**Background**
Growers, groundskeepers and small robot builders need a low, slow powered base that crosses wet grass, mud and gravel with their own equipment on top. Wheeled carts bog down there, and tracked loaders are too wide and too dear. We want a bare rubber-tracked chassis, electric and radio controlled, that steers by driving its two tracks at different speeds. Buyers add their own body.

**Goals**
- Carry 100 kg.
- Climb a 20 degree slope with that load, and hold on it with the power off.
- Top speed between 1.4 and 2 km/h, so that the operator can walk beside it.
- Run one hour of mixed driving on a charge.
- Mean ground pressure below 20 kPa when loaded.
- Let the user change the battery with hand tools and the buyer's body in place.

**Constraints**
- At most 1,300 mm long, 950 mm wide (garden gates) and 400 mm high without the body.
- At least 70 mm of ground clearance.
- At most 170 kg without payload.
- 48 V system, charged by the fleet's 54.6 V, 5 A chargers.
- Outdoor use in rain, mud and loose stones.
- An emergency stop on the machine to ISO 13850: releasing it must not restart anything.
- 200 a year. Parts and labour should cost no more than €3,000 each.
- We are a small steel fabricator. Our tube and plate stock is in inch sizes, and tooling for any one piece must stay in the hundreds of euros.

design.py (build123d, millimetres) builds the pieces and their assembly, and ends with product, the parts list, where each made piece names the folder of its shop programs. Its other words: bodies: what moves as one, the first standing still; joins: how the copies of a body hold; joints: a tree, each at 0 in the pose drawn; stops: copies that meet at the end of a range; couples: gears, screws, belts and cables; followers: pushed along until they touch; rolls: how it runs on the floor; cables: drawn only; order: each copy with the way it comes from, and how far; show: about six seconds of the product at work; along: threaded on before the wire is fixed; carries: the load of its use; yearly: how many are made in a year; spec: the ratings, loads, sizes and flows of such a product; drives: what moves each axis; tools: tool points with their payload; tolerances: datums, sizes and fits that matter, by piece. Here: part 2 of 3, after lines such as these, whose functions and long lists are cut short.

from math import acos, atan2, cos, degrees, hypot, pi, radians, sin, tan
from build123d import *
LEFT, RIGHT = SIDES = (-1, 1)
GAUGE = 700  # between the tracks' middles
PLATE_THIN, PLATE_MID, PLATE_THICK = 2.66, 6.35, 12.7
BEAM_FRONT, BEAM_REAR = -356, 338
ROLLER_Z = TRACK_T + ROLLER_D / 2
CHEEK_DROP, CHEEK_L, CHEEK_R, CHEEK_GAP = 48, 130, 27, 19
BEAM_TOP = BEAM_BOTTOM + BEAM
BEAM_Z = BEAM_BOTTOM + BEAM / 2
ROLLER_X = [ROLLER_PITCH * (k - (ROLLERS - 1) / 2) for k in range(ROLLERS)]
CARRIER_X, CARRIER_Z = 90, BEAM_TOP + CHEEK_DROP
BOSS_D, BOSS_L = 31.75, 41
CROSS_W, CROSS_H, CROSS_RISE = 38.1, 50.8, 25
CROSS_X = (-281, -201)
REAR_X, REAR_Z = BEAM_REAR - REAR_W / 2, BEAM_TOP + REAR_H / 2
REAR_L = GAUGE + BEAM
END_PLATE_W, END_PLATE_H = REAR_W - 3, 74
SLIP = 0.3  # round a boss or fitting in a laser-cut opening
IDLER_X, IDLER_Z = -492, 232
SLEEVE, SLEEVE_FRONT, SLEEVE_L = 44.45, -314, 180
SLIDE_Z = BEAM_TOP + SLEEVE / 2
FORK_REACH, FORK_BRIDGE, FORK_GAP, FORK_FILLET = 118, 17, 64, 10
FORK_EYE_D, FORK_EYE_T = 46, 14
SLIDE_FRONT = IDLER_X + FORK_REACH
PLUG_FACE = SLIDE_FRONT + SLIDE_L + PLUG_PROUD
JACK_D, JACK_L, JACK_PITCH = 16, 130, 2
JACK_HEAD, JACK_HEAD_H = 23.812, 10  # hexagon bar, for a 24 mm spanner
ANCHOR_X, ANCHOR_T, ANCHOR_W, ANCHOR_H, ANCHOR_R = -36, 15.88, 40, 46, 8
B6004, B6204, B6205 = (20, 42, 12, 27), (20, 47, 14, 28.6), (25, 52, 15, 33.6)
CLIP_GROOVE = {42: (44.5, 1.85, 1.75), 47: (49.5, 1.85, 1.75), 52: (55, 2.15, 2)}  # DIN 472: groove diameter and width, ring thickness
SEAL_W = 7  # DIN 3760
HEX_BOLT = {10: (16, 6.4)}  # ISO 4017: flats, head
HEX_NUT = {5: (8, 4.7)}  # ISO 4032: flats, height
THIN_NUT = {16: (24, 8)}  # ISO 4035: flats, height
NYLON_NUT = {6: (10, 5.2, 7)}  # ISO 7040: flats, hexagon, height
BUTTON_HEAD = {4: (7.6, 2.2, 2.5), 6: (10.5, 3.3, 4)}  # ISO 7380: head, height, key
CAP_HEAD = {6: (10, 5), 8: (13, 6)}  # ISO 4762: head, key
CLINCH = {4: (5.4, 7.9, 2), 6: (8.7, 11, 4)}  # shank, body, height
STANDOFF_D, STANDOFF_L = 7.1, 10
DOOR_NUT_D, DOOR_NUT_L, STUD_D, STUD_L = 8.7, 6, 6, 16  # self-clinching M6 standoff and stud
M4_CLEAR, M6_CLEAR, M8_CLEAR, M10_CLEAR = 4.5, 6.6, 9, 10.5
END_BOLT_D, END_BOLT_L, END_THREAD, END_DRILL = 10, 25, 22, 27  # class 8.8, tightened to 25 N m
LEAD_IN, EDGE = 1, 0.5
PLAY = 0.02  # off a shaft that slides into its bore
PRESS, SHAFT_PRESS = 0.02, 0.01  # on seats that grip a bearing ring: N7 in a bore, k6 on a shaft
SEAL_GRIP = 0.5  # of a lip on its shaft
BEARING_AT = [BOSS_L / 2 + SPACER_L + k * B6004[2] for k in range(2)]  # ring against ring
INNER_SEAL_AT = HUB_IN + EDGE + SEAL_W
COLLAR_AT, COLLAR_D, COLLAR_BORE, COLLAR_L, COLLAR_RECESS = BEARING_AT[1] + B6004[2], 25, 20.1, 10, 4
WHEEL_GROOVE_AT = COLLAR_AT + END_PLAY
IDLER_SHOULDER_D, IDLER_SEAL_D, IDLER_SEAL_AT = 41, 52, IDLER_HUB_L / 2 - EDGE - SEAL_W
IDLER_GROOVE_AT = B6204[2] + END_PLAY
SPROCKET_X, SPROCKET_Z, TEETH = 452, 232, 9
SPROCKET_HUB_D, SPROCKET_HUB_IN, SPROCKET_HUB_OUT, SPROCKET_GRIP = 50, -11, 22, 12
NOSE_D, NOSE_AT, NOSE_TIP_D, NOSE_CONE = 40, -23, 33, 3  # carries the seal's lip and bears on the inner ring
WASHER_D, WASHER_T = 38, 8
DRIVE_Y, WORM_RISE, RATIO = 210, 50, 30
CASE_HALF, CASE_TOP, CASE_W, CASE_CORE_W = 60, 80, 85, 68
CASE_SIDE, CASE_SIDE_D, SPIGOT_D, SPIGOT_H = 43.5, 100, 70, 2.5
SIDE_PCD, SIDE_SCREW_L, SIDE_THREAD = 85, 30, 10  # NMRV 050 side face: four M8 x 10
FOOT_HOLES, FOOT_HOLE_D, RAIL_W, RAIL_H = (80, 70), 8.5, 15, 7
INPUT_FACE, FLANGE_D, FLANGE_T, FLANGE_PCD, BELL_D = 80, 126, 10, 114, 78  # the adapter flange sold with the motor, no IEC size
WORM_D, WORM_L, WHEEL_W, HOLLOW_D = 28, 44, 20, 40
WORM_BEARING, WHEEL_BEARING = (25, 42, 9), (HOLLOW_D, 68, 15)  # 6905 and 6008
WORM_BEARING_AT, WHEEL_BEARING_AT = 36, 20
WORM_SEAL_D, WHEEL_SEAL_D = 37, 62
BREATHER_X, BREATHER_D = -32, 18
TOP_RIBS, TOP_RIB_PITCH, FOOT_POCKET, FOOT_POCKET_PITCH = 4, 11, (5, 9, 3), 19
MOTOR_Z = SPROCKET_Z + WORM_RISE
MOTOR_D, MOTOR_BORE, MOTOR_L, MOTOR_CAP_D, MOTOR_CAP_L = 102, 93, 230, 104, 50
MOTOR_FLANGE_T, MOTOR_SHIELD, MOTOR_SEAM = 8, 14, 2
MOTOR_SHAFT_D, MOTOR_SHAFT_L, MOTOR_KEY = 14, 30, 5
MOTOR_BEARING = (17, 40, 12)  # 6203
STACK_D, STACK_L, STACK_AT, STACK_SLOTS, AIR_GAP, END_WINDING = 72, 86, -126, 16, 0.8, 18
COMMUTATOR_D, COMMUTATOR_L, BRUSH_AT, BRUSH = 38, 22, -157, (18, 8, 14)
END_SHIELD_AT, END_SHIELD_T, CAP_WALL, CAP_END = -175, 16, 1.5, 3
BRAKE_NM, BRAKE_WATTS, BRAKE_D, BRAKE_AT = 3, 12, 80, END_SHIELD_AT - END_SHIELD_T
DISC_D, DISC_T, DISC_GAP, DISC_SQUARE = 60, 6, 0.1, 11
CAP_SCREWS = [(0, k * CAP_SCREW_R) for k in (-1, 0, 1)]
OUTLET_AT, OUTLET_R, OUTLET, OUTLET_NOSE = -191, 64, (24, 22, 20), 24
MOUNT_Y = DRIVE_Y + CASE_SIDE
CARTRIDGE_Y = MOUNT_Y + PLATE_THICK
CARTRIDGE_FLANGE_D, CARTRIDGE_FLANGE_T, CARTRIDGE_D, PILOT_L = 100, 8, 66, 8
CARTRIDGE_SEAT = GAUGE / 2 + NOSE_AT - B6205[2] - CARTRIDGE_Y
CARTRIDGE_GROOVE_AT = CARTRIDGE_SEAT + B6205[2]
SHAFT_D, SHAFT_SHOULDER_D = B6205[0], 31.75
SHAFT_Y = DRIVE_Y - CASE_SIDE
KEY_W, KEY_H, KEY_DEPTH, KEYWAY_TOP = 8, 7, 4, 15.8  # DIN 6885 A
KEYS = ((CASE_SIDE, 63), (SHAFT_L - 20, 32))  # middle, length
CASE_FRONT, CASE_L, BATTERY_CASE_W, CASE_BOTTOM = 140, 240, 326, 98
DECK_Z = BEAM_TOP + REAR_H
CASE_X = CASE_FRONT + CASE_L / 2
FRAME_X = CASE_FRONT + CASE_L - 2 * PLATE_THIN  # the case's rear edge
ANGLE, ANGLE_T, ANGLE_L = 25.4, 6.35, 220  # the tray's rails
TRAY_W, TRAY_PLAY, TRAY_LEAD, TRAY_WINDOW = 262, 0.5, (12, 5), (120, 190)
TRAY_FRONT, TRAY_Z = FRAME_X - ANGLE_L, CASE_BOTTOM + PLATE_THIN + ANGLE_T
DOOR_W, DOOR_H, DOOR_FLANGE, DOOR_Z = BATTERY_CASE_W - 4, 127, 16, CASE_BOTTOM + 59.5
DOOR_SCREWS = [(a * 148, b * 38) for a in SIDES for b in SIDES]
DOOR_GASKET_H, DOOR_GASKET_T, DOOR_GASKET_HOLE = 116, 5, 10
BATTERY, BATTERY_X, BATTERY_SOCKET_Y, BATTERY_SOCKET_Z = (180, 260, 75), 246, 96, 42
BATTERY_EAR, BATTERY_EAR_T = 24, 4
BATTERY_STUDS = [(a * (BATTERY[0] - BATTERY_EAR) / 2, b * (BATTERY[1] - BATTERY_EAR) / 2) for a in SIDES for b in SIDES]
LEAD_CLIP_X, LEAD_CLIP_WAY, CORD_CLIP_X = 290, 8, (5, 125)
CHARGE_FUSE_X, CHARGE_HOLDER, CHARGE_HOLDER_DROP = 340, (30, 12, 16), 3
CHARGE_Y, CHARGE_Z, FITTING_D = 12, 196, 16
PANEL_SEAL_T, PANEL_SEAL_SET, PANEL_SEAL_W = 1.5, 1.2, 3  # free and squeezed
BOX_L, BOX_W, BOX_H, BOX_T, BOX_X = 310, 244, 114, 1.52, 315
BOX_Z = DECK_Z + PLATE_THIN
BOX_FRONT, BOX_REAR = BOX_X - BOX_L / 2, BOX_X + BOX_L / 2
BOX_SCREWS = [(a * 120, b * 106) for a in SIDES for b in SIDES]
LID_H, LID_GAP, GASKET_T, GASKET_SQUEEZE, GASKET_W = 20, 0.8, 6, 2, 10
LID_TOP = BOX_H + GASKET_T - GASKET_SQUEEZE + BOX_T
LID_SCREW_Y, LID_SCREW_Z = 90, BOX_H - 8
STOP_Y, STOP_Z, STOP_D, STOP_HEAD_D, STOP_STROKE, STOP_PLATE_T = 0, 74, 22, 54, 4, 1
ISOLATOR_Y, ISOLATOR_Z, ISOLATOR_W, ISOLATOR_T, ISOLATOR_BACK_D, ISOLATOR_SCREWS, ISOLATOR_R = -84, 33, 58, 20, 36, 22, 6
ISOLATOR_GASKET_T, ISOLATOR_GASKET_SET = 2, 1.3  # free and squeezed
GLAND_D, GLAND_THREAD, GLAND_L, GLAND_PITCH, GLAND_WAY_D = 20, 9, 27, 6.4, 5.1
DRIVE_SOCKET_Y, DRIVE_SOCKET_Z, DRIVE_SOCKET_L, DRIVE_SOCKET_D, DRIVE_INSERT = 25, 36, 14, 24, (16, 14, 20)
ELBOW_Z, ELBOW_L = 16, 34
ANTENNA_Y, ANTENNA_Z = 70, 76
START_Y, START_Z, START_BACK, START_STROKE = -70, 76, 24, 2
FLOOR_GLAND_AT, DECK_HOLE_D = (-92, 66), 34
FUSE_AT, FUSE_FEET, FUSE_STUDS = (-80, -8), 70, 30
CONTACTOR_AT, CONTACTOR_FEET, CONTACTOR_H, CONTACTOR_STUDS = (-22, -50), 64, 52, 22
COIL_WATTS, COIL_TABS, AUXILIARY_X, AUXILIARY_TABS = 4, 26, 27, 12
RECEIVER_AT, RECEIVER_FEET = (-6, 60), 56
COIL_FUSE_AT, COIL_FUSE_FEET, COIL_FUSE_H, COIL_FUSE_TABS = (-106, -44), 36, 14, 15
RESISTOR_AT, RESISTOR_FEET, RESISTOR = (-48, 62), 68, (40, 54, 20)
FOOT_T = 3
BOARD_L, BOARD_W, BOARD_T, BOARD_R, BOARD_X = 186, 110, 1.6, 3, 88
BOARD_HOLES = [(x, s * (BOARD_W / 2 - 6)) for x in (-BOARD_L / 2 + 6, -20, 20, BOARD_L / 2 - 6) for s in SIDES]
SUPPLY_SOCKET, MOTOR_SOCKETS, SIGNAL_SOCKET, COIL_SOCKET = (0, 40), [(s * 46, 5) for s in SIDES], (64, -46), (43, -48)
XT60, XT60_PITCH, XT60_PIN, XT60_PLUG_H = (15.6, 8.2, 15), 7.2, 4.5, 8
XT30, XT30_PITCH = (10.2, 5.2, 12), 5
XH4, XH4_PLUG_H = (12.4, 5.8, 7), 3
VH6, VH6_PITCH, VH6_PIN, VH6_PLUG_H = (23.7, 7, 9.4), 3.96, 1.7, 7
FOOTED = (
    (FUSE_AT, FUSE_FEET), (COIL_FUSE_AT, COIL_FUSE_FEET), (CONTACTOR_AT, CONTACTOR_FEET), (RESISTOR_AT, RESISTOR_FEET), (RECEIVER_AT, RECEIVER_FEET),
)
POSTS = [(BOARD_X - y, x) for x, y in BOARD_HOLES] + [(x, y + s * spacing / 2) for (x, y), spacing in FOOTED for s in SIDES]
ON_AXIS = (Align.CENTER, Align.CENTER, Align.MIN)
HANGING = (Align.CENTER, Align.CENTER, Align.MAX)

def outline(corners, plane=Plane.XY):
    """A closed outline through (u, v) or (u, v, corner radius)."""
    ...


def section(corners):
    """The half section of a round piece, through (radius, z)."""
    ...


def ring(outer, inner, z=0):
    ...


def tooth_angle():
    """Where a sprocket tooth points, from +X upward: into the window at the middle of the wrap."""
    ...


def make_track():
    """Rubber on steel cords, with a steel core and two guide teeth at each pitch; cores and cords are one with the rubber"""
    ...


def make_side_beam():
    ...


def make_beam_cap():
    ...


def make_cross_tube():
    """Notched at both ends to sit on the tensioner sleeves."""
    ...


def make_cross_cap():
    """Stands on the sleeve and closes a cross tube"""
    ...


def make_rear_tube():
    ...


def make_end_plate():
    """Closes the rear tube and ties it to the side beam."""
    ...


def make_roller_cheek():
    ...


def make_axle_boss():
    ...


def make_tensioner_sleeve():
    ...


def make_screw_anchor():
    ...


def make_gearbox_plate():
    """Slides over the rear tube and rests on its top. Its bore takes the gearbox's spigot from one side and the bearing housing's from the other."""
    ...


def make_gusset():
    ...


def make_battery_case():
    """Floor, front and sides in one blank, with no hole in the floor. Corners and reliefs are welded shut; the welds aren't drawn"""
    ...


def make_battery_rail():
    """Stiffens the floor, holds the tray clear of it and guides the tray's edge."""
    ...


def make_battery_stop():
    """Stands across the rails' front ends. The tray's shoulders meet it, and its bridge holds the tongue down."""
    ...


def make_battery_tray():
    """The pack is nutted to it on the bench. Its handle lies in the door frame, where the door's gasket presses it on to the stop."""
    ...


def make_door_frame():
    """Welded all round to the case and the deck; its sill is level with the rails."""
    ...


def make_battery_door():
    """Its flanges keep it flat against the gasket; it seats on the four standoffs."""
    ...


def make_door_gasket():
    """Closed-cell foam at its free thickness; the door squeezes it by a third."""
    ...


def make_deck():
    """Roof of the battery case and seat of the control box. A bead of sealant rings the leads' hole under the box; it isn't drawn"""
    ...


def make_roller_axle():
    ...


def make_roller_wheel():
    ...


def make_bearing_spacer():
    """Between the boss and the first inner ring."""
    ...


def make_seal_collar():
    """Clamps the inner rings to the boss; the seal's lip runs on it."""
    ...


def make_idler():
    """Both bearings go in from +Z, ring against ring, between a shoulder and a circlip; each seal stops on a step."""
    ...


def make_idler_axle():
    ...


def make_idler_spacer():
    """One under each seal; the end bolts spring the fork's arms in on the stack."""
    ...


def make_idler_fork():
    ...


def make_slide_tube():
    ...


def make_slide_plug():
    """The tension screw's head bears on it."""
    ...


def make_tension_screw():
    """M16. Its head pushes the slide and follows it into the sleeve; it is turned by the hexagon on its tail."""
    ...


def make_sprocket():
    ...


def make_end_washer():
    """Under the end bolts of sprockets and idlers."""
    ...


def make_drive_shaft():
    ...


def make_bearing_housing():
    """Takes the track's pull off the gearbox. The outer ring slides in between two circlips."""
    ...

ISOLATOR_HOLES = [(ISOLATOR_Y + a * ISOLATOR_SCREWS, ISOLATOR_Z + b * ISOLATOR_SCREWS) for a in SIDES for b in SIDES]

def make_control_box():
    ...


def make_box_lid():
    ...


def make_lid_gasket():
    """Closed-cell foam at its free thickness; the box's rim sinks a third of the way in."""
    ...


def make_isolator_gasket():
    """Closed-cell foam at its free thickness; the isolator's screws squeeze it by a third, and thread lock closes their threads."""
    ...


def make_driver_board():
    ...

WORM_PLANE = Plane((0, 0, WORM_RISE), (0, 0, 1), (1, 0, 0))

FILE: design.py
def make_gearbox_case():
    hub_end, seat, worm_seat = CASE_SIDE + SPIGOT_H, WHEEL_BEARING_AT + WHEEL_BEARING[2], WORM_BEARING_AT + WORM_BEARING[2]
    middle, height = (CASE_TOP - CASE_HALF) / 2, CASE_TOP + CASE_HALF
    with BuildPart() as case:
        with BuildSketch(Plane.XZ), Locations((0, middle)):
            RectangleRounded(2 * CASE_HALF - 8, height - 6, 8)
        extrude(amount=CASE_CORE_W / 2, both=True)
        # A rail runs round each side and carries the foot holes.
        with BuildSketch(*[Plane.XZ.offset(s * (CASE_W - RAIL_W) / 2) for s in SIDES]), Locations((0, middle)):
            RectangleRounded(2 * CASE_HALF, height, 4)
            RectangleRounded(2 * (CASE_HALF - RAIL_H), height - 2 * RAIL_H, 3, mode=Mode.SUBTRACT)
        extrude(amount=RAIL_W / 2, both=True)
        with Locations((CASE_HALF - 7, 0, CASE_TOP), (7 - CASE_HALF, 0, CASE_TOP)):
            Box(6, CASE_CORE_W, RAIL_H, align=HANGING)
        with Locations((12, 0, CASE_TOP - 1.5)), GridLocations(0, TOP_RIB_PITCH, 1, TOP_RIBS):
            Box(58, 3, 3, align=HANGING)  # cooling ribs
        with Locations(*[(0, 0, WORM_RISE + z) for z in (4, 14)]):
            Box(2 * CASE_HALF - 10, CASE_W - 6, 3)
        with Locations(*[(a * FOOT_HOLES[0] / 2, b * FOOT_HOLES[1] / 2, z) for a in SIDES for b in SIDES for z in (CASE_TOP, -CASE_HALF)]):
            Hole(FOOT_HOLE_D / 2, RAIL_H + 1)
            with GridLocations(FOOT_POCKET_PITCH, 0, 2, 1):
                Box(*FOOT_POCKET[:2], 2 * FOOT_POCKET[2], mode=Mode.SUBTRACT)
        with Locations(Plane.XZ):
            Cylinder(CASE_SIDE_D / 2, 2 * CASE_SIDE)
            Cylinder(SPIGOT_D / 2 - PLAY, 2 * hub_end)
        bell = [(0, -INPUT_FACE), (FLANGE_D / 2, -INPUT_FACE), (FLANGE_D / 2, FLANGE_T - INPUT_FACE, 3), (BELL_D / 2, FLANGE_T - INPUT_FACE, 4),
            (BELL_D / 2 - 8, 5 - CASE_HALF), (28, 5 - CASE_HALF), (28, CASE_HALF - 2), (0, CASE_HALF - 2)]
        revolve(WORM_PLANE * section(bell), Axis(WORM_PLANE.origin, (1, 0, 0)))
        # The oil room, with the seats of bearings and seals
        room = [(0, -INPUT_FACE), (SPIGOT_D / 2, -INPUT_FACE), (SPIGOT_D / 2, 4 - INPUT_FACE), (WORM_SEAL_D / 2, 4 - INPUT_FACE), (WORM_SEAL_D / 2, -worm_seat)]
        room += [(WORM_BEARING[1] / 2, -worm_seat), (WORM_BEARING[1] / 2, worm_seat), (WORM_SEAL_D / 2, worm_seat), (WORM_SEAL_D / 2, worm_seat + 4), (0, worm_seat + 4)]
        revolve(WORM_PLANE * section(room), Axis(WORM_PLANE.origin, (1, 0, 0)), mode=Mode.SUBTRACT)
        with Locations(Plane.XZ):
            Cylinder(CASE_SIDE_D / 2 - 3, 2 * WHEEL_BEARING_AT, mode=Mode.SUBTRACT)
            Cylinder(WHEEL_BEARING[1] / 2, 2 * seat, mode=Mode.SUBTRACT)
            Hole(WHEEL_SEAL_D / 2)
        with Locations(*[Plane.XZ.offset(s * CASE_SIDE) for s in SIDES]), PolarLocations(SIDE_PCD / 2, 4, 45):
            Hole(4, SIDE_THREAD + 2)  # M8
        with Locations(WORM_PLANE.offset(-INPUT_FACE)), PolarLocations(FLANGE_PCD / 2, 4, 45):
            Hole(3, FLANGE_T + 1)  # M6
        with Locations((BREATHER_X, 0, CASE_TOP - 2)):
            Cylinder(BREATHER_D / 2 + 1, 3, align=HANGING)
            Cylinder(BREATHER_D / 2 + 1, 3, align=ON_AXIS, mode=Mode.SUBTRACT)
            Hole(5, CASE_TOP - WORM_RISE)
    return case.part


def make_gearbox_breather():
    with BuildPart() as plug:
        Cylinder(5, 5, align=HANGING)
        Cylinder(BREATHER_D / 2, 4, align=ON_AXIS)
        with BuildSketch(Plane.XY.offset(4)):
            RegularPolygon(3, 6, major_radius=False)
        extrude(amount=-4, mode=Mode.SUBTRACT)
    return plug.part


def make_gearbox_worm():
    """Along Z, with the hollow, keyed input toward -Z. Its thread and the wheel's teeth aren't drawn"""
    journal, end = WORM_BEARING[0] / 2 - PLAY, 5 - INPUT_FACE
    half = [(journal, WORM_BEARING_AT), (WORM_D / 2 + 1, WORM_BEARING_AT), (WORM_D / 2 + 1, WORM_BEARING_AT - 4),
        (9, WORM_BEARING_AT - 6), (9, WORM_L / 2 + 3), (WORM_D / 2, WORM_L / 2)]
    tail = WORM_BEARING_AT + WORM_BEARING[2]
    with BuildPart() as worm:
        revolve(section([(0, tail), (journal, tail)] + half + [(r, -z) for r, z in half[::-1]] + [(journal, end), (0, end)]), Axis.Z)
        with Locations((0, 0, end)):
            Cylinder(MOTOR_SHAFT_D / 2, MOTOR_SHAFT_L, align=ON_AXIS, mode=Mode.SUBTRACT)
            Box(MOTOR_SHAFT_D / 2 + 2.3, MOTOR_KEY, MOTOR_SHAFT_L, align=(Align.MIN, Align.CENTER, Align.MIN), mode=Mode.SUBTRACT)
    return worm.part


def make_gearbox_wheel():
    """Bronze wheel on the hollow output, 25 H7 with an 8 mm keyway."""
    hub, end, throat = HOLLOW_D / 2 - PLAY, CASE_SIDE + SPIGOT_H, WORM_RISE - WORM_D / 2 + 3
    half = [(SHAFT_D / 2, end), (hub, end), (hub, WHEEL_BEARING_AT), (hub + 4, WHEEL_BEARING_AT), (hub + 4, WHEEL_W / 2), (throat, WHEEL_W / 2)]
    with BuildPart() as wheel:
        revolve(section(half + [(r, -z) for r, z in half[::-1]]), Axis.Z)
        Torus(WORM_RISE, WORM_D / 2 + 0.5, mode=Mode.SUBTRACT)
        Box(KEYWAY_TOP, KEY_W, 4 * end, align=(Align.MIN, Align.CENTER, Align.CENTER), mode=Mode.SUBTRACT)
    return wheel.part


def make_sealed_bearing(bore, outside, width):
    """A ball bearing inside a bought unit, in one piece"""
    a, b = (bore + (outside - bore) * f for f in (0.3, 0.7))
    with BuildPart() as bearing:
        extrude(ring(outside, bore), width)
        for z in (0, width - EDGE):
            extrude(ring(b, a, z), EDGE, mode=Mode.SUBTRACT)
    return bearing.part


# ---------------------------------------------------------------- bought: motor, along Z from its mounting face


def make_motor_flange():
    seat, back = MOTOR_BEARING[1] / 2, -MOTOR_SHIELD - 4
    with BuildPart() as flange:
        revolve(section(
            [(9, 3), (SPIGOT_D / 2 - PLAY, 3), (SPIGOT_D / 2 - PLAY, 0), (FLANGE_D / 2, 0),
                (FLANGE_D / 2, -MOTOR_FLANGE_T, 1), (MOTOR_D / 2, -MOTOR_FLANGE_T), (MOTOR_D / 2, -MOTOR_SHIELD)]
            + [(MOTOR_BORE / 2, -MOTOR_SHIELD), (MOTOR_BORE / 2, back), (seat, back), (seat, back + MOTOR_BEARING[2]), (9, back + MOTOR_BEARING[2])]), Axis.Z)
        with PolarLocations(FLANGE_PCD / 2, 4, 45):
            Hole(M6_CLEAR / 2)
    return flange.part


def make_motor_barrel():
    start = MOTOR_CAP_L + MOTOR_SEAM - MOTOR_L
    with BuildPart() as barrel:
        extrude(ring(MOTOR_D, MOTOR_BORE, start), -MOTOR_SHIELD - start)
    return barrel.part


def make_motor_seam_ring():
    with BuildPart() as seam:
        extrude(ring(MOTOR_CAP_D, MOTOR_BORE, MOTOR_CAP_L - MOTOR_L), MOTOR_SEAM)
    return seam.part


def make_motor_end_shield():
    """Carries the rear bearing, the brush holders and the brake."""
    seat, rim, floor = MOTOR_BEARING[1] / 2, MOTOR_BORE / 2, END_SHIELD_AT - MOTOR_BEARING[2]
    with BuildPart() as shield:
        revolve(section([(12, BRAKE_AT), (rim, BRAKE_AT), (rim, END_SHIELD_AT), (rim - 4, END_SHIELD_AT), (rim - 4, floor),
            (seat + 4, floor), (seat + 4, END_SHIELD_AT), (seat, END_SHIELD_AT), (seat, floor), (12, floor)]), Axis.Z)
        with Locations(*[Rot(0, 0, a) * Pos(COMMUTATOR_D / 2 + BRUSH[0] / 2 + 3, 0, floor) for a in (90, 270)]):
            Box(BRUSH[0], BRUSH[1] + 6, BRUSH_AT + BRUSH[2] / 2 + 3 - floor, align=ON_AXIS)  # brush holders
        with Locations(*[Rot(0, 0, a) * Pos(COMMUTATOR_D / 2 + BRUSH[0] / 2, 0, BRUSH_AT) for a in (90, 270)]):
            Box(*BRUSH, mode=Mode.SUBTRACT)
    return shield.part


def make_motor_brake():
    """Springs clamp the disc unless the coil is fed. Magnet, coil, springs and pressure plate are one piece, drawn released"""
    end, plate, room = CAP_END - MOTOR_L, BRAKE_AT - DISC_T - 2 * DISC_GAP, DISC_D / 2 + 2
    with BuildPart() as brake:
        revolve(section([(0, end), (BRAKE_D / 2, end), (BRAKE_D / 2, BRAKE_AT), (room, BRAKE_AT), (room, plate), (13, plate), (13, end + 8), (0, end + 8)]), Axis.Z)
        with Locations(Plane.XY.offset(-MOTOR_L)), Locations(*CAP_SCREWS):
            Cylinder(2, 8, align=ON_AXIS, mode=Mode.SUBTRACT)
    return brake.part


def make_motor_brake_disc():
    with BuildPart() as disc:
        with BuildSketch(Plane.XY.offset(BRAKE_AT - DISC_GAP)):
            Circle(DISC_D / 2)
            Rectangle(DISC_SQUARE + PLAY, DISC_SQUARE + PLAY, mode=Mode.SUBTRACT)
        extrude(amount=-DISC_T)
    return disc.part


def make_motor_cap():
    """Covers the brake. The cord leaves along the barrel, from a gland on the terminal housing at +X."""
    end, top, r = -MOTOR_L, MOTOR_CAP_L - MOTOR_L, MOTOR_CAP_D / 2
    with BuildPart() as cap:
        revolve(section([(0, end), (r, end, 2), (r, top), (r - CAP_WALL, top), (r - CAP_WALL, end + CAP_END), (0, end + CAP_END)]), Axis.Z)
        with Locations(Plane.XY.offset(end)), Locations(*CAP_SCREWS):
            Hole(2, 2 * CAP_END)
        with Locations((OUTLET_R - CAP_WALL, 0, OUTLET_AT)):
            Box(*OUTLET)
        with Locations((OUTLET_R, 0, OUTLET_AT)):
            Cylinder(8, OUTLET_NOSE, align=ON_AXIS)
    return cap.part


def make_motor_screw():
    with BuildPart() as screw:
        revolve(section([(0, -8), (2, -8), (2, 0), (3.5, 0), (3.5, 2, 1.2), (0, 2)]), Axis.Z)
    return screw.part


def make_motor_magnet():
    bore = STACK_D / 2 + AIR_GAP
    with BuildPart() as magnet:
        revolve(section([(bore, STACK_AT), (MOTOR_BORE / 2, STACK_AT), (MOTOR_BORE / 2, STACK_AT + STACK_L), (bore, STACK_AT + STACK_L)]), Axis.Z, 130)
    return magnet.part


def make_motor_brush():
    with BuildPart() as brush:
        Box(*BRUSH)
    return brush.part


def make_motor_armature():
    """Shaft with its key and the brake's square, slotted stack, windings and commutator."""
    shaft, nose, coil = MOTOR_BEARING[0] / 2 - PLAY, MOTOR_SHAFT_D / 2 - PLAY / 2, STACK_D / 2 - 5
    rear, front, low, high = END_SHIELD_AT, -MOTOR_SHIELD - 4, STACK_AT, STACK_AT + STACK_L
    bars = (BRUSH_AT - COMMUTATOR_L / 2, BRUSH_AT + COMMUTATOR_L / 2)
    with BuildPart() as armature:
        revolve(section(
            [(0, BRAKE_AT), (shaft, BRAKE_AT), (shaft, rear), (11, rear),
                (11, bars[0]), (COMMUTATOR_D / 2 - 0.05, bars[0]), (COMMUTATOR_D / 2 - 0.05, bars[1])]
            + [(15, bars[1]), (15, low - END_WINDING), (coil, low - END_WINDING, 10), (coil, high + END_WINDING, 10), (11, high + END_WINDING), (11, front),
                (shaft, front), (shaft, 0), (nose, 0), (nose, MOTOR_SHAFT_L), (0, MOTOR_SHAFT_L)]), Axis.Z)
        with BuildSketch(Plane.XY.offset(low)):
            Circle(STACK_D / 2)
            with PolarLocations(STACK_D / 2, STACK_SLOTS):
                Rectangle(8, 3, mode=Mode.SUBTRACT)
        extrude(amount=STACK_L)
        with BuildSketch(Plane.YZ), Locations((0, MOTOR_SHAFT_L / 2 + 2)):
            SlotOverall(20, MOTOR_KEY - PLAY, rotation=90)
        extrude(amount=MOTOR_SHAFT_D / 2 + 2)
        with Locations((0, 0, BRAKE_AT)):
            Box(DISC_SQUARE, DISC_SQUARE, 2 * DISC_T, align=HANGING)
    return armature.part


# ---------------------------------------------------------------- bought: electrics. Panel parts face +Z from the panel's outside.


# The battery's sockets face the door: XT60 for the drives, XT30 for charging.
BATTERY_SOCKETS = [Plane((BATTERY[0] / 2, s * BATTERY_SOCKET_Y, BATTERY_SOCKET_Z), (0, 0, 1), (1, 0, 0)).location for s in (RIGHT, LEFT)]


def make_battery():
    """The pack's closed case, with an ear in each corner; cells and protection board are inside"""
    with BuildPart() as battery:
        Box(*BATTERY, align=ON_AXIS)
        fillet(battery.edges().filter_by(Axis.Z), 8)
        with Locations(*[(x, y, BATTERY_EAR_T) for x, y in BATTERY_STUDS]):
            Box(BATTERY_EAR, BATTERY_EAR, BATTERY[2], align=ON_AXIS, mode=Mode.SUBTRACT)
            Hole(M6_CLEAR / 2 + SLIP)
        for socket, size in zip(BATTERY_SOCKETS, (XT60, XT30)):
            extrude(socket * keyed(size, 0.8), size[2] / 2, dir=(-1, 0, 0), mode=Mode.SUBTRACT)
    return battery.part


def make_lead_clip():
    """Self-adhesive; the leads run along X. Its loop snaps open, and is drawn closed"""
    with BuildPart() as clip:
        Box(20, 20, FOOT_T, align=ON_AXIS)
        Box(6, 18, 2 * LEAD_CLIP_WAY - 1, align=ON_AXIS)
        with Locations((0, 0, LEAD_CLIP_WAY)):
            Box(6, 14, 2 * (LEAD_CLIP_WAY - FOOT_T), mode=Mode.SUBTRACT)
    return clip.part


def make_stop_button():
    with BuildPart() as body:
        revolve(section([(0, -42), (STOP_D / 2 - 1, -42), (STOP_D / 2 - 1, -14), (STOP_D / 2, -14),
            (STOP_D / 2, STOP_PLATE_T), (15, STOP_PLATE_T), (15, 20, 2), (8, 20), (8, 4), (0, 4)]), Axis.Z)
        with Locations((0, 0, -42)), GridLocations(10, 0, 2, 1):
            Box(0.8, 5, 6, align=HANGING)  # tabs of the break contact
    return body.part


def make_stop_mushroom():
    with BuildPart() as head:
        revolve(section([(0, 4 + STOP_STROKE), (7.9, 4 + STOP_STROKE), (7.9, 26), (14, 26),
            (STOP_HEAD_D / 2, 33), (STOP_HEAD_D / 2, 43, 5), (10, 47, 20), (0, 47)]), Axis.Z)
    return head.part


def make_stop_plate():
    with BuildPart() as plate:
        extrude(ring(STOP_HEAD_D - 6, STOP_D + SLIP), STOP_PLATE_T)
    return plate.part


def make_start_button():
    with BuildPart() as body:
        revolve(section([(0, -START_BACK), (FITTING_D / 2 - 1, -START_BACK), (FITTING_D / 2 - 1, -12), (FITTING_D / 2, -12),
            (FITTING_D / 2, 0), (11, 0), (11, 6, 1), (7, 6), (7, 1), (0, 1)]), Axis.Z)
        with Locations((0, 0, -START_BACK)), GridLocations(8, 0, 2, 1):
            Box(0.8, 5, 6, align=HANGING)  # tabs of the make contact
    return body.part


def make_start_head():
    with BuildPart() as head:
        revolve(section([(0, 1 + START_STROKE), (6.9, 1 + START_STROKE), (6.9, 8, 1), (0, 8)]), Axis.Z)
    return head.part


def make_isolator():
    with BuildPart() as body:
        Box(ISOLATOR_W, ISOLATOR_W, ISOLATOR_T, align=ON_AXIS)
        fillet(body.edges().filter_by(Axis.Z), ISOLATOR_R)
        chamfer(body.edges().group_by(Axis.Z)[-1], 2)
        Cylinder(ISOLATOR_BACK_D / 2, 18, align=HANGING)
        with GridLocations(20, 0, 2, 1):
            Cylinder(3, 30, align=HANGING)  # terminal studs
        with GridLocations(2 * ISOLATOR_SCREWS, 2 * ISOLATOR_SCREWS, 2, 2):
            Hole(M4_CLEAR / 2 + 0.2)
        with Locations((0, 0, ISOLATOR_T)):
            Cylinder(7, 12, align=HANGING, mode=Mode.SUBTRACT)
        with Locations((0, 0, ISOLATOR_T - 12)):
            Cylinder(10, 3, align=ON_AXIS, mode=Mode.SUBTRACT)  # keeps the knob's collar
    return body.part


def make_isolator_knob():
    with BuildPart() as knob:
        revolve(section([(0, ISOLATOR_T - 12), (9.8, ISOLATOR_T - 12), (9.8, ISOLATOR_T - 9.1), (6.9, ISOLATOR_T - 9.1), (6.9, ISOLATOR_T + 0.2),
            (23, ISOLATOR_T + 0.2), (21, ISOLATOR_T + 14, 3), (0, ISOLATOR_T + 14)]), Axis.Z)
        with BuildSketch(Plane.XZ), Locations((0, ISOLATOR_T + 26)):
            RectangleRounded(40, 38, 9)
        extrude(amount=5, both=True)
    return knob.part


def make_panel_fitting(outside, proud, edge):
    """Charging socket or antenna: a round head on an M16 x 1.5 neck."""
    with BuildPart() as fitting:
        revolve(section([(0, -12), (FITTING_D / 2, -12), (FITTING_D / 2, 0), (outside / 2, 0), (outside / 2, proud, edge), (0, proud)]), Axis.Z)
    return fitting.part


def make_panel_seal(d):
    """Under the head of a fitting, at its free thickness."""
    with BuildPart() as seal:
        extrude(ring(d + 2 * PANEL_SEAL_W, d), -PANEL_SEAL_T)
    return seal.part


def make_gland():
    """Body, cap and the rubber insert that seals and grips two leads, in one piece"""
    r = GLAND_D / 2
    with BuildPart() as gland:
        revolve(section([(0, -GLAND_THREAD), (r, -GLAND_THREAD), (r, 8), (r + 2, 8), (r + 2, GLAND_L - 5), (r - 1, GLAND_L), (0, GLAND_L)]), Axis.Z)
        add(hexagon(GLAND_D + 4, 4))
        with GridLocations(0, GLAND_PITCH, 1, 2):
            Hole(GLAND_WAY_D / 2)
    return gland.part


def make_drive_socket():
    """Sealed, with four poles in a keyed insert, on an M20 x 1.5 neck."""
    neck, nose = GLAND_D / 2, DRIVE_SOCKET_D / 2
    with BuildPart() as socket:
        revolve(section([(0, -DRIVE_SOCKET_L), (neck, -DRIVE_SOCKET_L), (neck, 0), (nose + 2, 0), (nose + 2, 3), (nose, 3),
            (nose, DRIVE_SOCKET_L - EDGE), (nose - EDGE, DRIVE_SOCKET_L), (0, DRIVE_SOCKET_L)]), Axis.Z)
        extrude(Pos(0, 0, DRIVE_SOCKET_L) * keyed(DRIVE_INSERT, 0.8), -DRIVE_INSERT[2] / 2, mode=Mode.SUBTRACT)
    return socket.part


def make_drive_plug():
    """An elbow whose cord leaves along +X; its bayonet ring is one with it"""
    bore = DRIVE_SOCKET_D / 2 + 0.1
    with BuildPart() as plug:
        revolve(section([(0, 0), (bore, 0), (bore, -10), (15, -10), (15, 4, 1), (11, 4), (11, ELBOW_Z + 11, 4), (0, ELBOW_Z + 11)]), Axis.Z)
        extrude(keyed(DRIVE_INSERT, 0.8 - PRESS), -DRIVE_INSERT[2] / 2)
        with BuildSketch(Plane.YZ), Locations((0, ELBOW_Z)):
            Circle(8)
        extrude(amount=ELBOW_L)
    return plug.part


def feet(spacing, width):
    """The foot of a part that stands on two posts, along Y."""
    with BuildSketch() as sketch:
        RectangleRounded(width, spacing + 12, 4)
        with GridLocations(0, spacing, 1, 2):
            Circle(M4_CLEAR / 2 + 0.2, mode=Mode.SUBTRACT)
    return sketch.sketch


def make_fuse_holder():
    with BuildPart() as holder:
        extrude(feet(FUSE_FEET, 22), FOOT_T)
        Box(22, FUSE_STUDS + 18, 12, align=ON_AXIS)
        with GridLocations(0, FUSE_STUDS, 1, 2):
            Cylinder(2.5, 22, align=ON_AXIS)  # M5 studs
    return holder.part


def make_fuse():
    with BuildPart() as fuse:
        with BuildSketch():
            SlotCenterToCenter(FUSE_STUDS, 12, rotation=90)
            with GridLocations(0, FUSE_STUDS, 1, 2):
                Circle(2.75, mode=Mode.SUBTRACT)
        extrude(amount=1)
        Box(12, 16, 7, align=ON_AXIS)
    return fuse.part


def blades(thickness):
    """Of an ATO fuse, ISO 8820-3."""
    with BuildSketch() as sketch, GridLocations(0, 9.3, 1, 2):
        Rectangle(thickness, 5.2)
    return sketch.sketch


def make_coil_fuse_holder():
    with BuildPart() as holder:
        extrude(feet(COIL_FUSE_FEET, 20), FOOT_T)
        Box(20, 24, COIL_FUSE_H, align=ON_AXIS)
        with Locations((0, 0, COIL_FUSE_H)), GridLocations(COIL_FUSE_TABS, 0, 2, 1):
            Box(0.8, 5, 6, align=ON_AXIS)
        extrude(Pos(0, 0, COIL_FUSE_H) * blades(0.65 - PRESS), -7, mode=Mode.SUBTRACT)
    return holder.part


def make_charge_fuse_holder():
    """In line with a lead along Y, with a self-adhesive back; the fuse stands on z = 0."""
    with BuildPart() as holder:
        Box(CHARGE_HOLDER[1], CHARGE_HOLDER[0], CHARGE_HOLDER[2], align=HANGING)
        extrude(blades(0.65 - PRESS), -7, mode=Mode.SUBTRACT)
    return holder.part


def make_blade_fuse():
    with BuildPart() as fuse:
        Box(5, 19, 12, align=ON_AXIS)
        extrude(blades(0.65), -6.5)
    return fuse.part


def make_resistor():
    """Wire-wound, in an aluminium case."""
    with BuildPart() as resistor:
        extrude(feet(RESISTOR_FEET, RESISTOR[0]), FOOT_T)
        Box(*RESISTOR, align=ON_AXIS)
        chamfer(resistor.edges().filter_by(Axis.Y).group_by(Axis.Z)[-1], 4)
    return resistor.part


def make_contactor():
    with BuildPart() as contactor:
        extrude(feet(CONTACTOR_FEET, 40), FOOT_T)
        Cylinder(20, CONTACTOR_H, align=ON_AXIS)
        with Locations((0, 0, CONTACTOR_H)):
            with GridLocations(0, CONTACTOR_STUDS, 1, 2):
                Cylinder(3, 10, align=ON_AXIS)  # main studs
            with GridLocations(COIL_TABS, 0, 2, 1):
                Box(0.8, 5, 6, align=ON_AXIS)  # coil tabs
            with Locations((AUXILIARY_X - 3, 0)):
                Box(14, AUXILIARY_TABS + 8, 16, align=HANGING)  # the auxiliary contact
            with Locations((AUXILIARY_X, 0)), GridLocations(0, AUXILIARY_TABS, 1, 2):
                Box(0.8, 5, 6, align=ON_AXIS)
    return contactor.part


def make_receiver():
    with BuildPart() as receiver:
        extrude(feet(RECEIVER_FEET, 28), FOOT_T)
        Box(28, RECEIVER_FEET - 14, 15, align=ON_AXIS)
    return receiver.part


def keyed(size, less=0):
    """The outline of a plug that goes in one way only."""
    a, b = size[0] / 2 - less, size[1] / 2 - less
    return outline([(-a, -b), (a - b / 2, -b), (a, -b / 2), (a, b / 2), (a - b / 2, b), (-a, b)])

def make_socket(size):
    with BuildPart() as socket:
        extrude(keyed(size), size[2])
        extrude(Pos(0, 0, size[2]) * keyed(size, 0.8), -size[2] / 2, mode=Mode.SUBTRACT)
    return socket.part


def make_plug(size, height):
    with BuildPart() as plug:
        extrude(keyed(size), height)
        extrude(keyed(size, 0.8 - PRESS), -size[2] / 2)
    return plug.part


# ---------------------------------------------------------------- bought: standard parts


def make_inner_ring(bearing):
    with BuildPart() as inner:
        extrude(ring(bearing[3], bearing[0]), bearing[2])
        chamfer(inner.edges().filter_by(GeomType.CIRCLE).group_by(SortBy.RADIUS)[0], 0.6)
    return inner.part


def make_outer_ring(bearing):
    with BuildPart() as outer:
        extrude(ring(bearing[1], bearing[3] + 0.5), bearing[2])
        chamfer(outer.edges().filter_by(GeomType.CIRCLE).group_by(SortBy.RADIUS)[-1], 0.3)
    return outer.part


def make_circlip(bore):
    groove, _, t = CLIP_GROOVE[bore]
    with BuildPart() as clip:
        with BuildSketch():
            Circle(groove / 2)
            Circle(groove / 2 - 3.5, mode=Mode.SUBTRACT)
            with Locations((groove / 2 - 4.5, 0)), GridLocations(0, 11, 1, 2):
                Circle(3)
                Circle(1.25, mode=Mode.SUBTRACT)
            with Locations((groove / 2, 0)):
                Rectangle(12, 4.6, mode=Mode.SUBTRACT)
        extrude(amount=t)
    return clip.part


def make_lip_seal(shaft, bore):
    """Open toward -Z."""
    a, b = shaft / 2 - SEAL_GRIP, bore / 2
    with BuildPart() as seal:
        revolve(section([(b, 0), (b, SEAL_W), (a + 1, SEAL_W), (a + 1, 3.5), (a, 2.5), (a, 1.5),
            (a + 2.5, 1), (a + 2.5, SEAL_W - 2), (b - 2, SEAL_W - 2), (b - 2, 0)]), Axis.Z)
    return seal.part


def make_key(length):
    with BuildPart() as key:
        with BuildSketch():
            SlotOverall(length, KEY_W)
        extrude(amount=KEY_H)
    return key.part


def shank(d, length):
    tip = min(0.6, 0.12 * d)
    return [(0, -length), (d / 2 - tip, -length), (d / 2, tip - length), (d / 2, 0)]


def hexagon(flats, height):
    with BuildPart() as prism:
        with BuildSketch():
            RegularPolygon(flats / 2, 6, major_radius=False)
        extrude(amount=height)
        r, corner = flats / 2, flats * 0.58
        revolve(section([(0, 0), (r, 0), (corner, flats / 16), (corner, height - flats / 16), (r, height), (0, height)]), Axis.Z, mode=Mode.INTERSECT)
    return prism.part


def make_hex_bolt(d, length):
    with BuildPart() as bolt:
        add(hexagon(*HEX_BOLT[d]))
        revolve(section(shank(d, length) + [(0, 0)]), Axis.Z)
    return bolt.part


def make_nut(d, flats, height):
    with BuildPart() as nut:
        add(hexagon(flats, height))
        Hole(d / 2)
    return nut.part


def make_nylon_nut(d):
    flats, height, top = NYLON_NUT[d]
    with BuildPart() as nut:
        add(hexagon(flats, height))
        revolve(section([(0, height), (0.47 * flats, height), (0.47 * flats, top - 0.7), (0.4 * flats, top), (0, top)]), Axis.Z)
        Hole(d / 2)
    return nut.part


def make_stud():
    with BuildPart() as stud:
        revolve(section([(r, -z) for r, z in shank(STUD_D, STUD_L)] + [(0, 0)]), Axis.Z)
    return stud.part


def make_socket_screw(d, length, head, height, key):
    with BuildPart() as screw:
        revolve(section(shank(d, length) + head + [(0, height)]), Axis.Z)
        with BuildSketch(Plane.XY.offset(height)):
            RegularPolygon(key / 2, 6, major_radius=False)
        extrude(amount=-0.55 * height, mode=Mode.SUBTRACT)
    return screw.part


def make_cap_screw(d, length):
    head, key = CAP_HEAD[d]
    return make_socket_screw(d, length, [(head / 2, 0), (head / 2, 0.9 * d), (0.45 * head, d)], d, key)


def make_button_screw(d, length):
    head, height, key = BUTTON_HEAD[d]
    return make_socket_screw(d, length, [(head / 2, 0), (head / 2, 0.15 * height), (0.44 * head, 0.7 * height, height), (0.62 * key, height)], height, key)


def make_clinch_nut(d):
    neck, body, height = CLINCH[d]
    with BuildPart() as nut:
        extrude(ring(body, d), height)
        extrude(ring(neck, d), -0.9)
    return nut.part


def make_standoff(d, outside, length):
    with BuildPart() as post:
        extrude(ring(outside, d), length)
    return post.part


# ---------------------------------------------------------------- places


def across(s):
    """Z toward the left or the right; X stays."""
    return Rot(-90 * s, 0, 0)


def lengthwise(s):
    """Z toward the front (-1) or the rear (1), Y up."""
    return Plane((0, 0, 0), (0, s, 0), (s, 0, 0)).location


def up(z):
    return Pos(0, 0, z)


FLIP, UPRIGHT = Rot(180, 0, 0), Rot(90, 0, 0)
STATIONS = [(x, ROLLER_Z) for x in ROLLER_X] + [(CARRIER_X, CARRIER_Z)]
tracks = [Pos(0, s * GAUGE / 2, 0) for s in SIDES]
axles = [t * Pos(x, 0, z) for t in tracks for x, z in STATIONS]
wheels = [a * across(s) for a in axles for s in SIDES]
cheeks = [a * Rot(0, 180 * (a.position.Z > BEAM_Z), 90 + 90 * s) * UPRIGHT * up(CHEEK_GAP / 2) for a in axles for s in SIDES]
idlers = [t * Pos(IDLER_X, 0, IDLER_Z) for t in tracks]
idler_ends = [i * across(s) for i in idlers for s in SIDES]
slides = [t * Pos(0, 0, SLIDE_Z) * lengthwise(1) for t in tracks]
outputs = [Pos(SPROCKET_X, 0, SPROCKET_Z) * across(s) for s in SIDES]
shafts = [o * Rot(0, 0, -s * tooth_angle()) for o, s in zip(outputs, SIDES)]
gearboxes = [Pos(SPROCKET_X, s * DRIVE_Y, SPROCKET_Z) for s in SIDES]
worms = [Pos(SPROCKET_X, s * DRIVE_Y, MOTOR_Z) * lengthwise(1) * Rot(0, 0, 90 + 90 * s) for s in SIDES]
motors = [w * up(-INPUT_FACE) for w in worms]
box_at = Pos(BOX_X, 0, BOX_Z)
board_at = box_at * Pos(BOARD_X, 0, STANDOFF_L) * Rot(0, 0, 90)
stop_plate_at = Pos(BOX_REAR, STOP_Y, BOX_Z + STOP_Z) * lengthwise(1)
stop_at = stop_plate_at * up(PANEL_SEAL_SET)
isolator_at = Pos(BOX_FRONT - ISOLATOR_GASKET_SET, ISOLATOR_Y, BOX_Z + ISOLATOR_Z) * lengthwise(-1)
sealed_wall = BOX_REAR + PANEL_SEAL_SET
antenna_at = Pos(sealed_wall, ANTENNA_Y, BOX_Z + ANTENNA_Z) * lengthwise(1)
charge_at = Pos(CASE_FRONT - PANEL_SEAL_SET, CHARGE_Y, CHARGE_Z) * lengthwise(-1)
start_at = Pos(sealed_wall, START_Y, BOX_Z + START_Z) * lengthwise(1)
gland_at = box_at * Pos(*FLOOR_GLAND_AT, BOX_T) * Rot(0, 0, 90)
drive_sockets = [Pos(sealed_wall, s * DRIVE_SOCKET_Y, BOX_Z + DRIVE_SOCKET_Z) * lengthwise(1) * Rot(0, 0, 90 - 90 * s) for s in SIDES]
cord_clips = [box_at * Pos(x, s * BOX_W / 2, DRIVE_SOCKET_Z) * across(s) for s in SIDES for x in CORD_CLIP_X]
isolator_screws = [Pos(BOX_FRONT, y, BOX_Z + z) * lengthwise(-1) for y, z in ISOLATOR_HOLES]
lid_screws = [box_at * Pos(a * BOX_L / 2, b * LID_SCREW_Y, LID_SCREW_Z) * lengthwise(a) for a in SIDES for b in SIDES]
frame_at = Pos(FRAME_X, 0, DOOR_Z) * lengthwise(1)
door_at = frame_at * up(DOOR_NUT_L)
rails = [Pos(FRAME_X - ANGLE_L / 2, s * (TRAY_W / 2 + TRAY_PLAY + ANGLE_T), TRAY_Z - ANGLE_T) * Rot(0, 0, 90 + 90 * s) for s in SIDES]
tray_at = Pos(BATTERY_X, 0, TRAY_Z)
battery_at = tray_at * up(PLATE_THIN)
battery_sockets = [battery_at * socket for socket in BATTERY_SOCKETS]
lead_clips = [Pos(LEAD_CLIP_X, s * (BATTERY_CASE_W / 2 - PLATE_THIN), battery_sockets[0].position.Z) * across(-s) for s in (RIGHT, LEFT)]
charge_fuse_at = Pos(CHARGE_FUSE_X, PLATE_THIN + (CHARGE_HOLDER[1] - BATTERY_CASE_W) / 2,
    battery_sockets[1].position.Z + XT30_PITCH / 2 - CHARGE_HOLDER_DROP + CHARGE_HOLDER[2]) * Rot(0, 0, 90)
fuse_at, coil_fuse_at, contactor_at, resistor_at, receiver_at = (box_at * Pos(*at, STANDOFF_L) for at, _ in FOOTED)
sockets = [board_at * Pos(*at, BOARD_T) for at in [SUPPLY_SOCKET] + MOTOR_SOCKETS]
signal_at, coil_socket_at = (board_at * Pos(*at, BOARD_T) for at in (SIGNAL_SOCKET, COIL_SOCKET))


def copies(piece, places, then=Location()):
    return [place * then * piece for place in places]


if __name__ == "__main__":
    end_bolt, m4_screw, m6_screw = make_hex_bolt(END_BOLT_D, END_BOLT_L), make_button_screw(4, 10), make_button_screw(6, 10)
    m4_clinch, m6_clinch = make_clinch_nut(4), make_clinch_nut(6)
    stacked = [w * up(z) for w in wheels for z in BEARING_AT]
    wheel_seals = (up(INNER_SEAL_AT) * FLIP, up(WHEEL_GROOVE_AT + CLIP_GROOVE[B6004[1]][2]))
    assembly = Compound(children=[
        *copies(make_side_beam(), tracks, Pos(BEAM_FRONT, 0, BEAM_Z) * lengthwise(1)),  # Side beam
        *copies(make_beam_cap(), [t * Pos(x, 0, BEAM_Z) * lengthwise(s) for t in tracks for x, s in zip((BEAM_FRONT, BEAM_REAR), SIDES)]),  # Beam cap
        *copies(make_roller_cheek(), cheeks),  # Roller cheek
        *copies(make_axle_boss(), axles, UPRIGHT),  # Axle boss
        *copies(make_tensioner_sleeve(), slides, up(SLEEVE_FRONT)),  # Tensioner sleeve
        *copies(make_screw_anchor(), slides, up(ANCHOR_X)),  # Screw anchor
        *copies(make_cross_tube(), [Pos(x, 0, BEAM_TOP + SLEEVE + CROSS_RISE - CROSS_H / 2) for x in CROSS_X], UPRIGHT),  # Cross tube
        *copies(make_cross_cap(), [Pos(x, s * (GAUGE + PLATE_THIN) / 2 + PLATE_THIN / 2, BEAM_TOP + SLEEVE) for s in SIDES for x in CROSS_X], UPRIGHT),  # Cross cap
        Pos(REAR_X, 0, REAR_Z) * UPRIGHT * make_rear_tube(),  # Rear tube-1
        *copies(make_end_plate(), [Pos(REAR_X, s * REAR_L / 2, DECK_Z - 1.5 - END_PLATE_H / 2) * across(s) for s in SIDES]),  # End plate
        *copies(make_gearbox_plate(), [Pos(SPROCKET_X, s * (MOUNT_Y + PLATE_THICK / 2) + PLATE_THICK / 2, SPROCKET_Z) for s in SIDES], UPRIGHT),  # Gearbox plate
        *copies(make_gusset(), [Pos(BEAM_REAR, s * CARTRIDGE_Y, REAR_Z) * Rot(90 - 90 * s, 0, 0) for s in SIDES], up(-PLATE_MID / 2)),  # Gusset
        Pos(CASE_X, 0, CASE_BOTTOM) * make_battery_case(),  # Battery case-1
        Pos(BOX_X, 0, DECK_Z) * make_deck(),  # Deck-1
        *copies(make_battery_rail(), rails),  # Battery rail
        Pos(TRAY_FRONT - PLATE_THIN, 0, TRAY_Z - ANGLE_T) * lengthwise(1) * make_battery_stop(),  # Battery stop-1
        tray_at * make_battery_tray(),  # Battery tray-1
        frame_at * make_door_frame(),  # Door frame-1
        door_at * make_battery_door(),  # Battery door-1
        door_at * up(-DOOR_GASKET_T) * make_door_gasket(),  # Door gasket-1
        *copies(make_roller_axle(), axles, UPRIGHT),  # Roller axle
        *copies(make_roller_wheel(), wheels),  # Roller wheel
        *copies(make_inner_ring(B6004), stacked),  # Roller bearing inner
        *copies(make_outer_ring(B6004), stacked),  # Roller bearing outer
        *copies(make_bearing_spacer(), wheels, up(BOSS_L / 2)),  # Bearing spacer
        *copies(make_circlip(B6004[1]), wheels, up(WHEEL_GROOVE_AT)),  # Roller circlip
        *copies(make_lip_seal(COLLAR_D, B6004[1]), [w * p for w in wheels for p in wheel_seals]),  # Roller seal
        *copies(make_seal_collar(), wheels, up(COLLAR_AT)),  # Seal collar
        *copies(end_bolt, wheels, up(COLLAR_AT + COLLAR_L)),  # Roller bolt, thread lock
        *copies(make_idler_fork(), idlers),  # Idler fork
        *copies(make_slide_tube(), slides, up(SLIDE_FRONT)),  # Slide tube
        *copies(make_slide_plug(), slides, up(PLUG_FACE - PLATE_THICK)),  # Slide plug
        *copies(make_tension_screw(), slides, up(PLUG_FACE + JACK_HEAD_H) * FLIP),  # Tension screw
        *copies(make_nut(JACK_D, *THIN_NUT[JACK_D]), slides, up(ANCHOR_X + ANCHOR_T)),  # Lock nut
        *copies(make_idler(), idlers, across(RIGHT)),  # Idler
        *copies(make_idler_axle(), idlers, UPRIGHT),  # Idler axle
        *copies(make_inner_ring(B6204), idler_ends),  # Idler bearing inner
        *copies(make_outer_ring(B6204), idler_ends),  # Idler bearing outer
        *copies(make_idler_spacer(), idler_ends, up(B6204[2])),  # Idler spacer
        *copies(make_circlip(B6204[1]), idlers, across(RIGHT) * up(IDLER_GROOVE_AT)),  # Idler circlip
        *copies(make_lip_seal(COLLAR_D, IDLER_SEAL_D), idler_ends, up(IDLER_SEAL_AT)),  # Idler seal
        *copies(end_bolt, idler_ends, up(FORK_GAP / 2 + FORK_EYE_T + WASHER_T)),  # Idler bolt, thread lock
        *copies(make_sprocket(), shafts, up(GAUGE / 2)),  # Sprocket
        *copies(make_end_washer(), [e * up(FORK_GAP / 2 + FORK_EYE_T) for e in idler_ends] + [s * up(GAUGE / 2 + SPROCKET_HUB_OUT) for s in shafts]),  # End washer
        *copies(end_bolt, shafts, up(GAUGE / 2 + SPROCKET_HUB_OUT + WASHER_T)),  # Sprocket bolt, thread lock
        *copies(make_drive_shaft(), shafts, up(SHAFT_Y)),  # Drive shaft
        *copies(make_key(KEYS[0][1]), shafts, Pos(SHAFT_D / 2 - KEY_DEPTH, 0, SHAFT_Y + KEYS[0][0]) * Rot(0, 90, 0)),  # Gearbox key
        *copies(make_key(KEYS[1][1]), shafts, Pos(SHAFT_D / 2 - KEY_DEPTH, 0, SHAFT_Y + KEYS[1][0]) * Rot(0, 90, 0)),  # Sprocket key
        *copies(make_bearing_housing(), outputs, up(CARTRIDGE_Y)),  # Bearing housing
        *copies(make_inner_ring(B6205), outputs, up(CARTRIDGE_Y + CARTRIDGE_SEAT)),  # Shaft bearing inner
        *copies(make_outer_ring(B6205), outputs, up(CARTRIDGE_Y + CARTRIDGE_SEAT)),  # Shaft bearing outer
        *copies(make_circlip(B6205[1]), [o * up(CARTRIDGE_Y) * p for o in outputs for p in (up(CARTRIDGE_SEAT) * FLIP, up(CARTRIDGE_GROOVE_AT))]),  # Shaft circlip
        *copies(make_lip_seal(NOSE_D, B6205[1]), outputs, up(CARTRIDGE_Y + CARTRIDGE_GROOVE_AT + CLIP_GROOVE[B6205[1]][2])),  # Shaft seal
        *copies(make_cap_screw(8, SIDE_SCREW_L), [o * p for o in outputs for p in PolarLocations(SIDE_PCD / 2, 4, 45)], up(CARTRIDGE_Y + CARTRIDGE_FLANGE_T)),  # Gearbox screw
        *copies(make_gearbox_case(), gearboxes),  # Gearbox case
        *copies(make_gearbox_breather(), gearboxes, Pos(BREATHER_X, 0, CASE_TOP - 2)),  # Gearbox breather
        *copies(make_gearbox_worm(), worms),  # Gearbox worm
        *copies(make_gearbox_wheel(), shafts, up(DRIVE_Y)),  # Gearbox wheel
        *copies(make_sealed_bearing(*WORM_BEARING), [w * turn for w in worms for turn in (FLIP, up(0))], up(WORM_BEARING_AT)),  # Gearbox worm bearing
        *copies(make_sealed_bearing(*WHEEL_BEARING), [g * across(s) for g in gearboxes for s in SIDES], up(WHEEL_BEARING_AT)),  # Gearbox wheel bearing
        *copies(make_lip_seal(WORM_BEARING[0], WORM_SEAL_D), worms, FLIP * up(CASE_HALF)),  # Gearbox input seal
        *copies(make_lip_seal(HOLLOW_D, WHEEL_SEAL_D), [g * across(s) for g in gearboxes for s in SIDES], up(CASE_SIDE - SEAL_W + 1)),  # Gearbox output seal
        *copies(make_motor_barrel(), motors),  # Motor barrel
        *copies(make_motor_flange(), motors),  # Motor flange
        *copies(make_motor_seam_ring(), motors),  # Motor seam ring
        *copies(make_motor_end_shield(), motors),  # Motor end shield
        *copies(make_motor_brake(), motors),  # Motor brake
        *copies(make_motor_brake_disc(), motors),  # Motor brake disc
        *copies(make_motor_cap(), motors),  # Motor cap
        *copies(make_motor_screw(), [m * Pos(*at, -MOTOR_L) for m in motors for at in CAP_SCREWS], FLIP),  # Motor cap screw
        *copies(make_motor_magnet(), [m * Rot(0, 0, a) for m in motors for a in (25, 205)]),  # Motor magnet
        *copies(make_motor_brush(), [m * Rot(0, 0, a) for m in motors for a in (90, 270)], Pos(COMMUTATOR_D / 2 + BRUSH[0] / 2, 0, BRUSH_AT)),  # Motor brush
        *copies(make_sealed_bearing(*MOTOR_BEARING), [m * up(z) for m in motors for z in (END_SHIELD_AT - MOTOR_BEARING[2], -MOTOR_SHIELD - 4)]),  # Motor bearing
        *copies(make_motor_armature(), motors),  # Motor armature
        *copies(make_cap_screw(6, 16), [m * p for m in motors for p in PolarLocations(FLANGE_PCD / 2, 4, 45)], up(-MOTOR_FLANGE_T) * FLIP),  # Motor screw
        *copies(make_track(), tracks),  # Track
        box_at * make_control_box(),  # Control box-1
        box_at * up(LID_TOP) * FLIP * make_box_lid(),  # Box lid-1
        box_at * up(BOX_H - GASKET_SQUEEZE) * make_lid_gasket(),  # Lid gasket-1
        *copies(m4_clinch, lid_screws, up(-BOX_T) * FLIP),  # Lid nut
        *copies(make_button_screw(4, 8), lid_screws, up(LID_GAP + BOX_T)),  # Lid screw, thread lock
        *copies(m6_clinch, [Pos(BOX_X + x, y, DECK_Z) for x, y in BOX_SCREWS], FLIP),  # Deck nut
        *copies(m6_screw, [box_at * Pos(x, y, BOX_T) for x, y in BOX_SCREWS]),  # Box screw, thread lock
        *copies(make_standoff(6, DOOR_NUT_D, DOOR_NUT_L), [frame_at * Pos(*at) for at in DOOR_SCREWS]),  # Door nut
        *copies(m6_screw, [door_at * Pos(y, z, PLATE_THIN) for y, z in DOOR_SCREWS]),  # Door screw, thread lock
        battery_at * make_battery(),  # Battery-1
        *copies(make_stud(), [tray_at * Pos(*at) for at in BATTERY_STUDS]),  # Battery stud
        *copies(make_nylon_nut(STUD_D), [battery_at * Pos(*at, BATTERY_EAR_T) for at in BATTERY_STUDS]),  # Battery nut
        *copies(make_lead_clip(), lead_clips + cord_clips),  # Lead clip
        charge_fuse_at * make_charge_fuse_holder(),  # Charge fuse holder-1
        charge_fuse_at * make_blade_fuse(),  # Charge fuse-1
        charge_at * make_panel_fitting(22, 22, 2),  # Charging socket-1
        antenna_at * make_panel_fitting(36, 14, 8),  # Antenna-1
        gland_at * make_gland(),  # Cable gland-1
        *copies(make_drive_socket(), drive_sockets),  # Drive socket
        *copies(make_drive_plug(), drive_sockets, up(DRIVE_SOCKET_L)),  # Drive plug
        *copies(make_panel_seal(GLAND_D), drive_sockets),  # Socket seal
        *copies(make_panel_seal(FITTING_D), [antenna_at, charge_at, start_at]),  # Panel seal
        *copies(make_nut(GLAND_D, 24, 5), [s * up(-PANEL_SEAL_SET) for s in drive_sockets] + [gland_at], up(-BOX_T) * FLIP),  # Gland nut
        *copies(make_nut(FITTING_D, 22, 5), [antenna_at * up(-BOX_T), charge_at * up(-PLATE_THIN), start_at * up(-BOX_T)], up(-PANEL_SEAL_SET) * FLIP),  # Panel nut
        start_at * make_start_button(),  # Start button-1
        start_at * make_start_head(),  # Start button head-1
        stop_at * make_stop_button(),  # Stop button-1
        stop_at * make_stop_mushroom(),  # Stop button head-1
        stop_plate_at * make_stop_plate(),  # Stop button plate-1
        stop_at * up(STOP_PLATE_T) * make_panel_seal(STOP_D),  # Stop button seal-1
        stop_plate_at * up(-BOX_T) * FLIP * make_nut(STOP_D, 27, 6),  # Stop button nut-1
        isolator_at * make_isolator(),  # Isolator switch-1
        isolator_at * up(-ISOLATOR_GASKET_T) * make_isolator_gasket(),  # Isolator gasket-1
        isolator_at * Rot(0, 0, 90) * make_isolator_knob(),  # Isolator knob-1
        *copies(m4_clinch, isolator_screws, up(-BOX_T) * FLIP),  # Isolator nut
        *copies(make_button_screw(4, 25), isolator_screws, up(ISOLATOR_GASKET_SET + ISOLATOR_T)),  # Isolator screw
        *copies(make_standoff(4, STANDOFF_D, STANDOFF_L), [box_at * Pos(*at) for at in POSTS]),  # Standoff
        board_at * make_driver_board(),  # Driver board-1
        *copies(m4_screw, [board_at * Pos(*at, BOARD_T) for at in BOARD_HOLES]),  # Board screw
        fuse_at * make_fuse_holder(),  # Fuse holder-1
        fuse_at * up(12) * make_fuse(),  # Fuse-1
        *copies(make_nut(5, *HEX_NUT[5]), [fuse_at * Pos(0, s * FUSE_STUDS / 2, 13) for s in SIDES]),  # Fuse nut
        coil_fuse_at * make_coil_fuse_holder(),  # Coil fuse holder-1
        coil_fuse_at * up(COIL_FUSE_H) * make_blade_fuse(),  # Coil fuse-1
        contactor_at * make_contactor(),  # Contactor-1
        resistor_at * make_resistor(),  # Precharge resistor-1
        receiver_at * make_receiver(),  # Radio receiver-1
        *copies(m4_screw, [box_at * Pos(*at, STANDOFF_L + FOOT_T) for at in POSTS[len(BOARD_HOLES):]]),  # Foot screw
        sockets[0] * make_socket(XT60),  # Power socket-1
        *copies(make_plug(XT60, XT60_PLUG_H), [sockets[0] * up(XT60[2]), battery_sockets[0]]),  # Power plug
        *copies(make_plug(XT60, XT60_PLUG_H), sockets[1:], up(XT60_PLUG_H) * FLIP),  # Motor socket
        *copies(make_socket(XT60), sockets[1:], up(XT60_PLUG_H + XT60[2]) * FLIP),  # Motor plug
        coil_socket_at * make_socket(VH6),  # Coil socket-1
        coil_socket_at * up(VH6[2]) * make_plug(VH6, VH6_PLUG_H),  # Coil plug-1
        battery_sockets[1] * make_plug(XT30, XT60_PLUG_H),  # Charging plug-1
        signal_at * make_socket(XH4),  # Signal socket-1
        signal_at * up(XH4[2]) * make_plug(XH4, XH4_PLUG_H),  # Signal plug-1
    ])


# ---------------------------------------------------------------- product

BLACK, BRIGHT, DARK = "black paint", "zinc steel", "blackened steel"
MOTOR = f"brushed permanent-magnet DC motor 48 V 500 W 1500 rpm with suppressor capacitors and spring-applied brake {BRAKE_NM} N m, 48 V {BRAKE_WATTS} W"
GEARBOX = "worm gearbox NMRV 050, 30:1"
STOP = "emergency stop button 22 mm, latching, 1 NC, 60 V DC 3 A"
START = "push button 16 mm, sealed, sprung back, 1 NO, 60 V DC 3 A"
ISOLATOR = "battery isolator switch 60 V 100 A"
NAMES = ("left", "right")
X, Y, Z = [1, 0, 0], [0, 1, 0], [0, 0, 1]
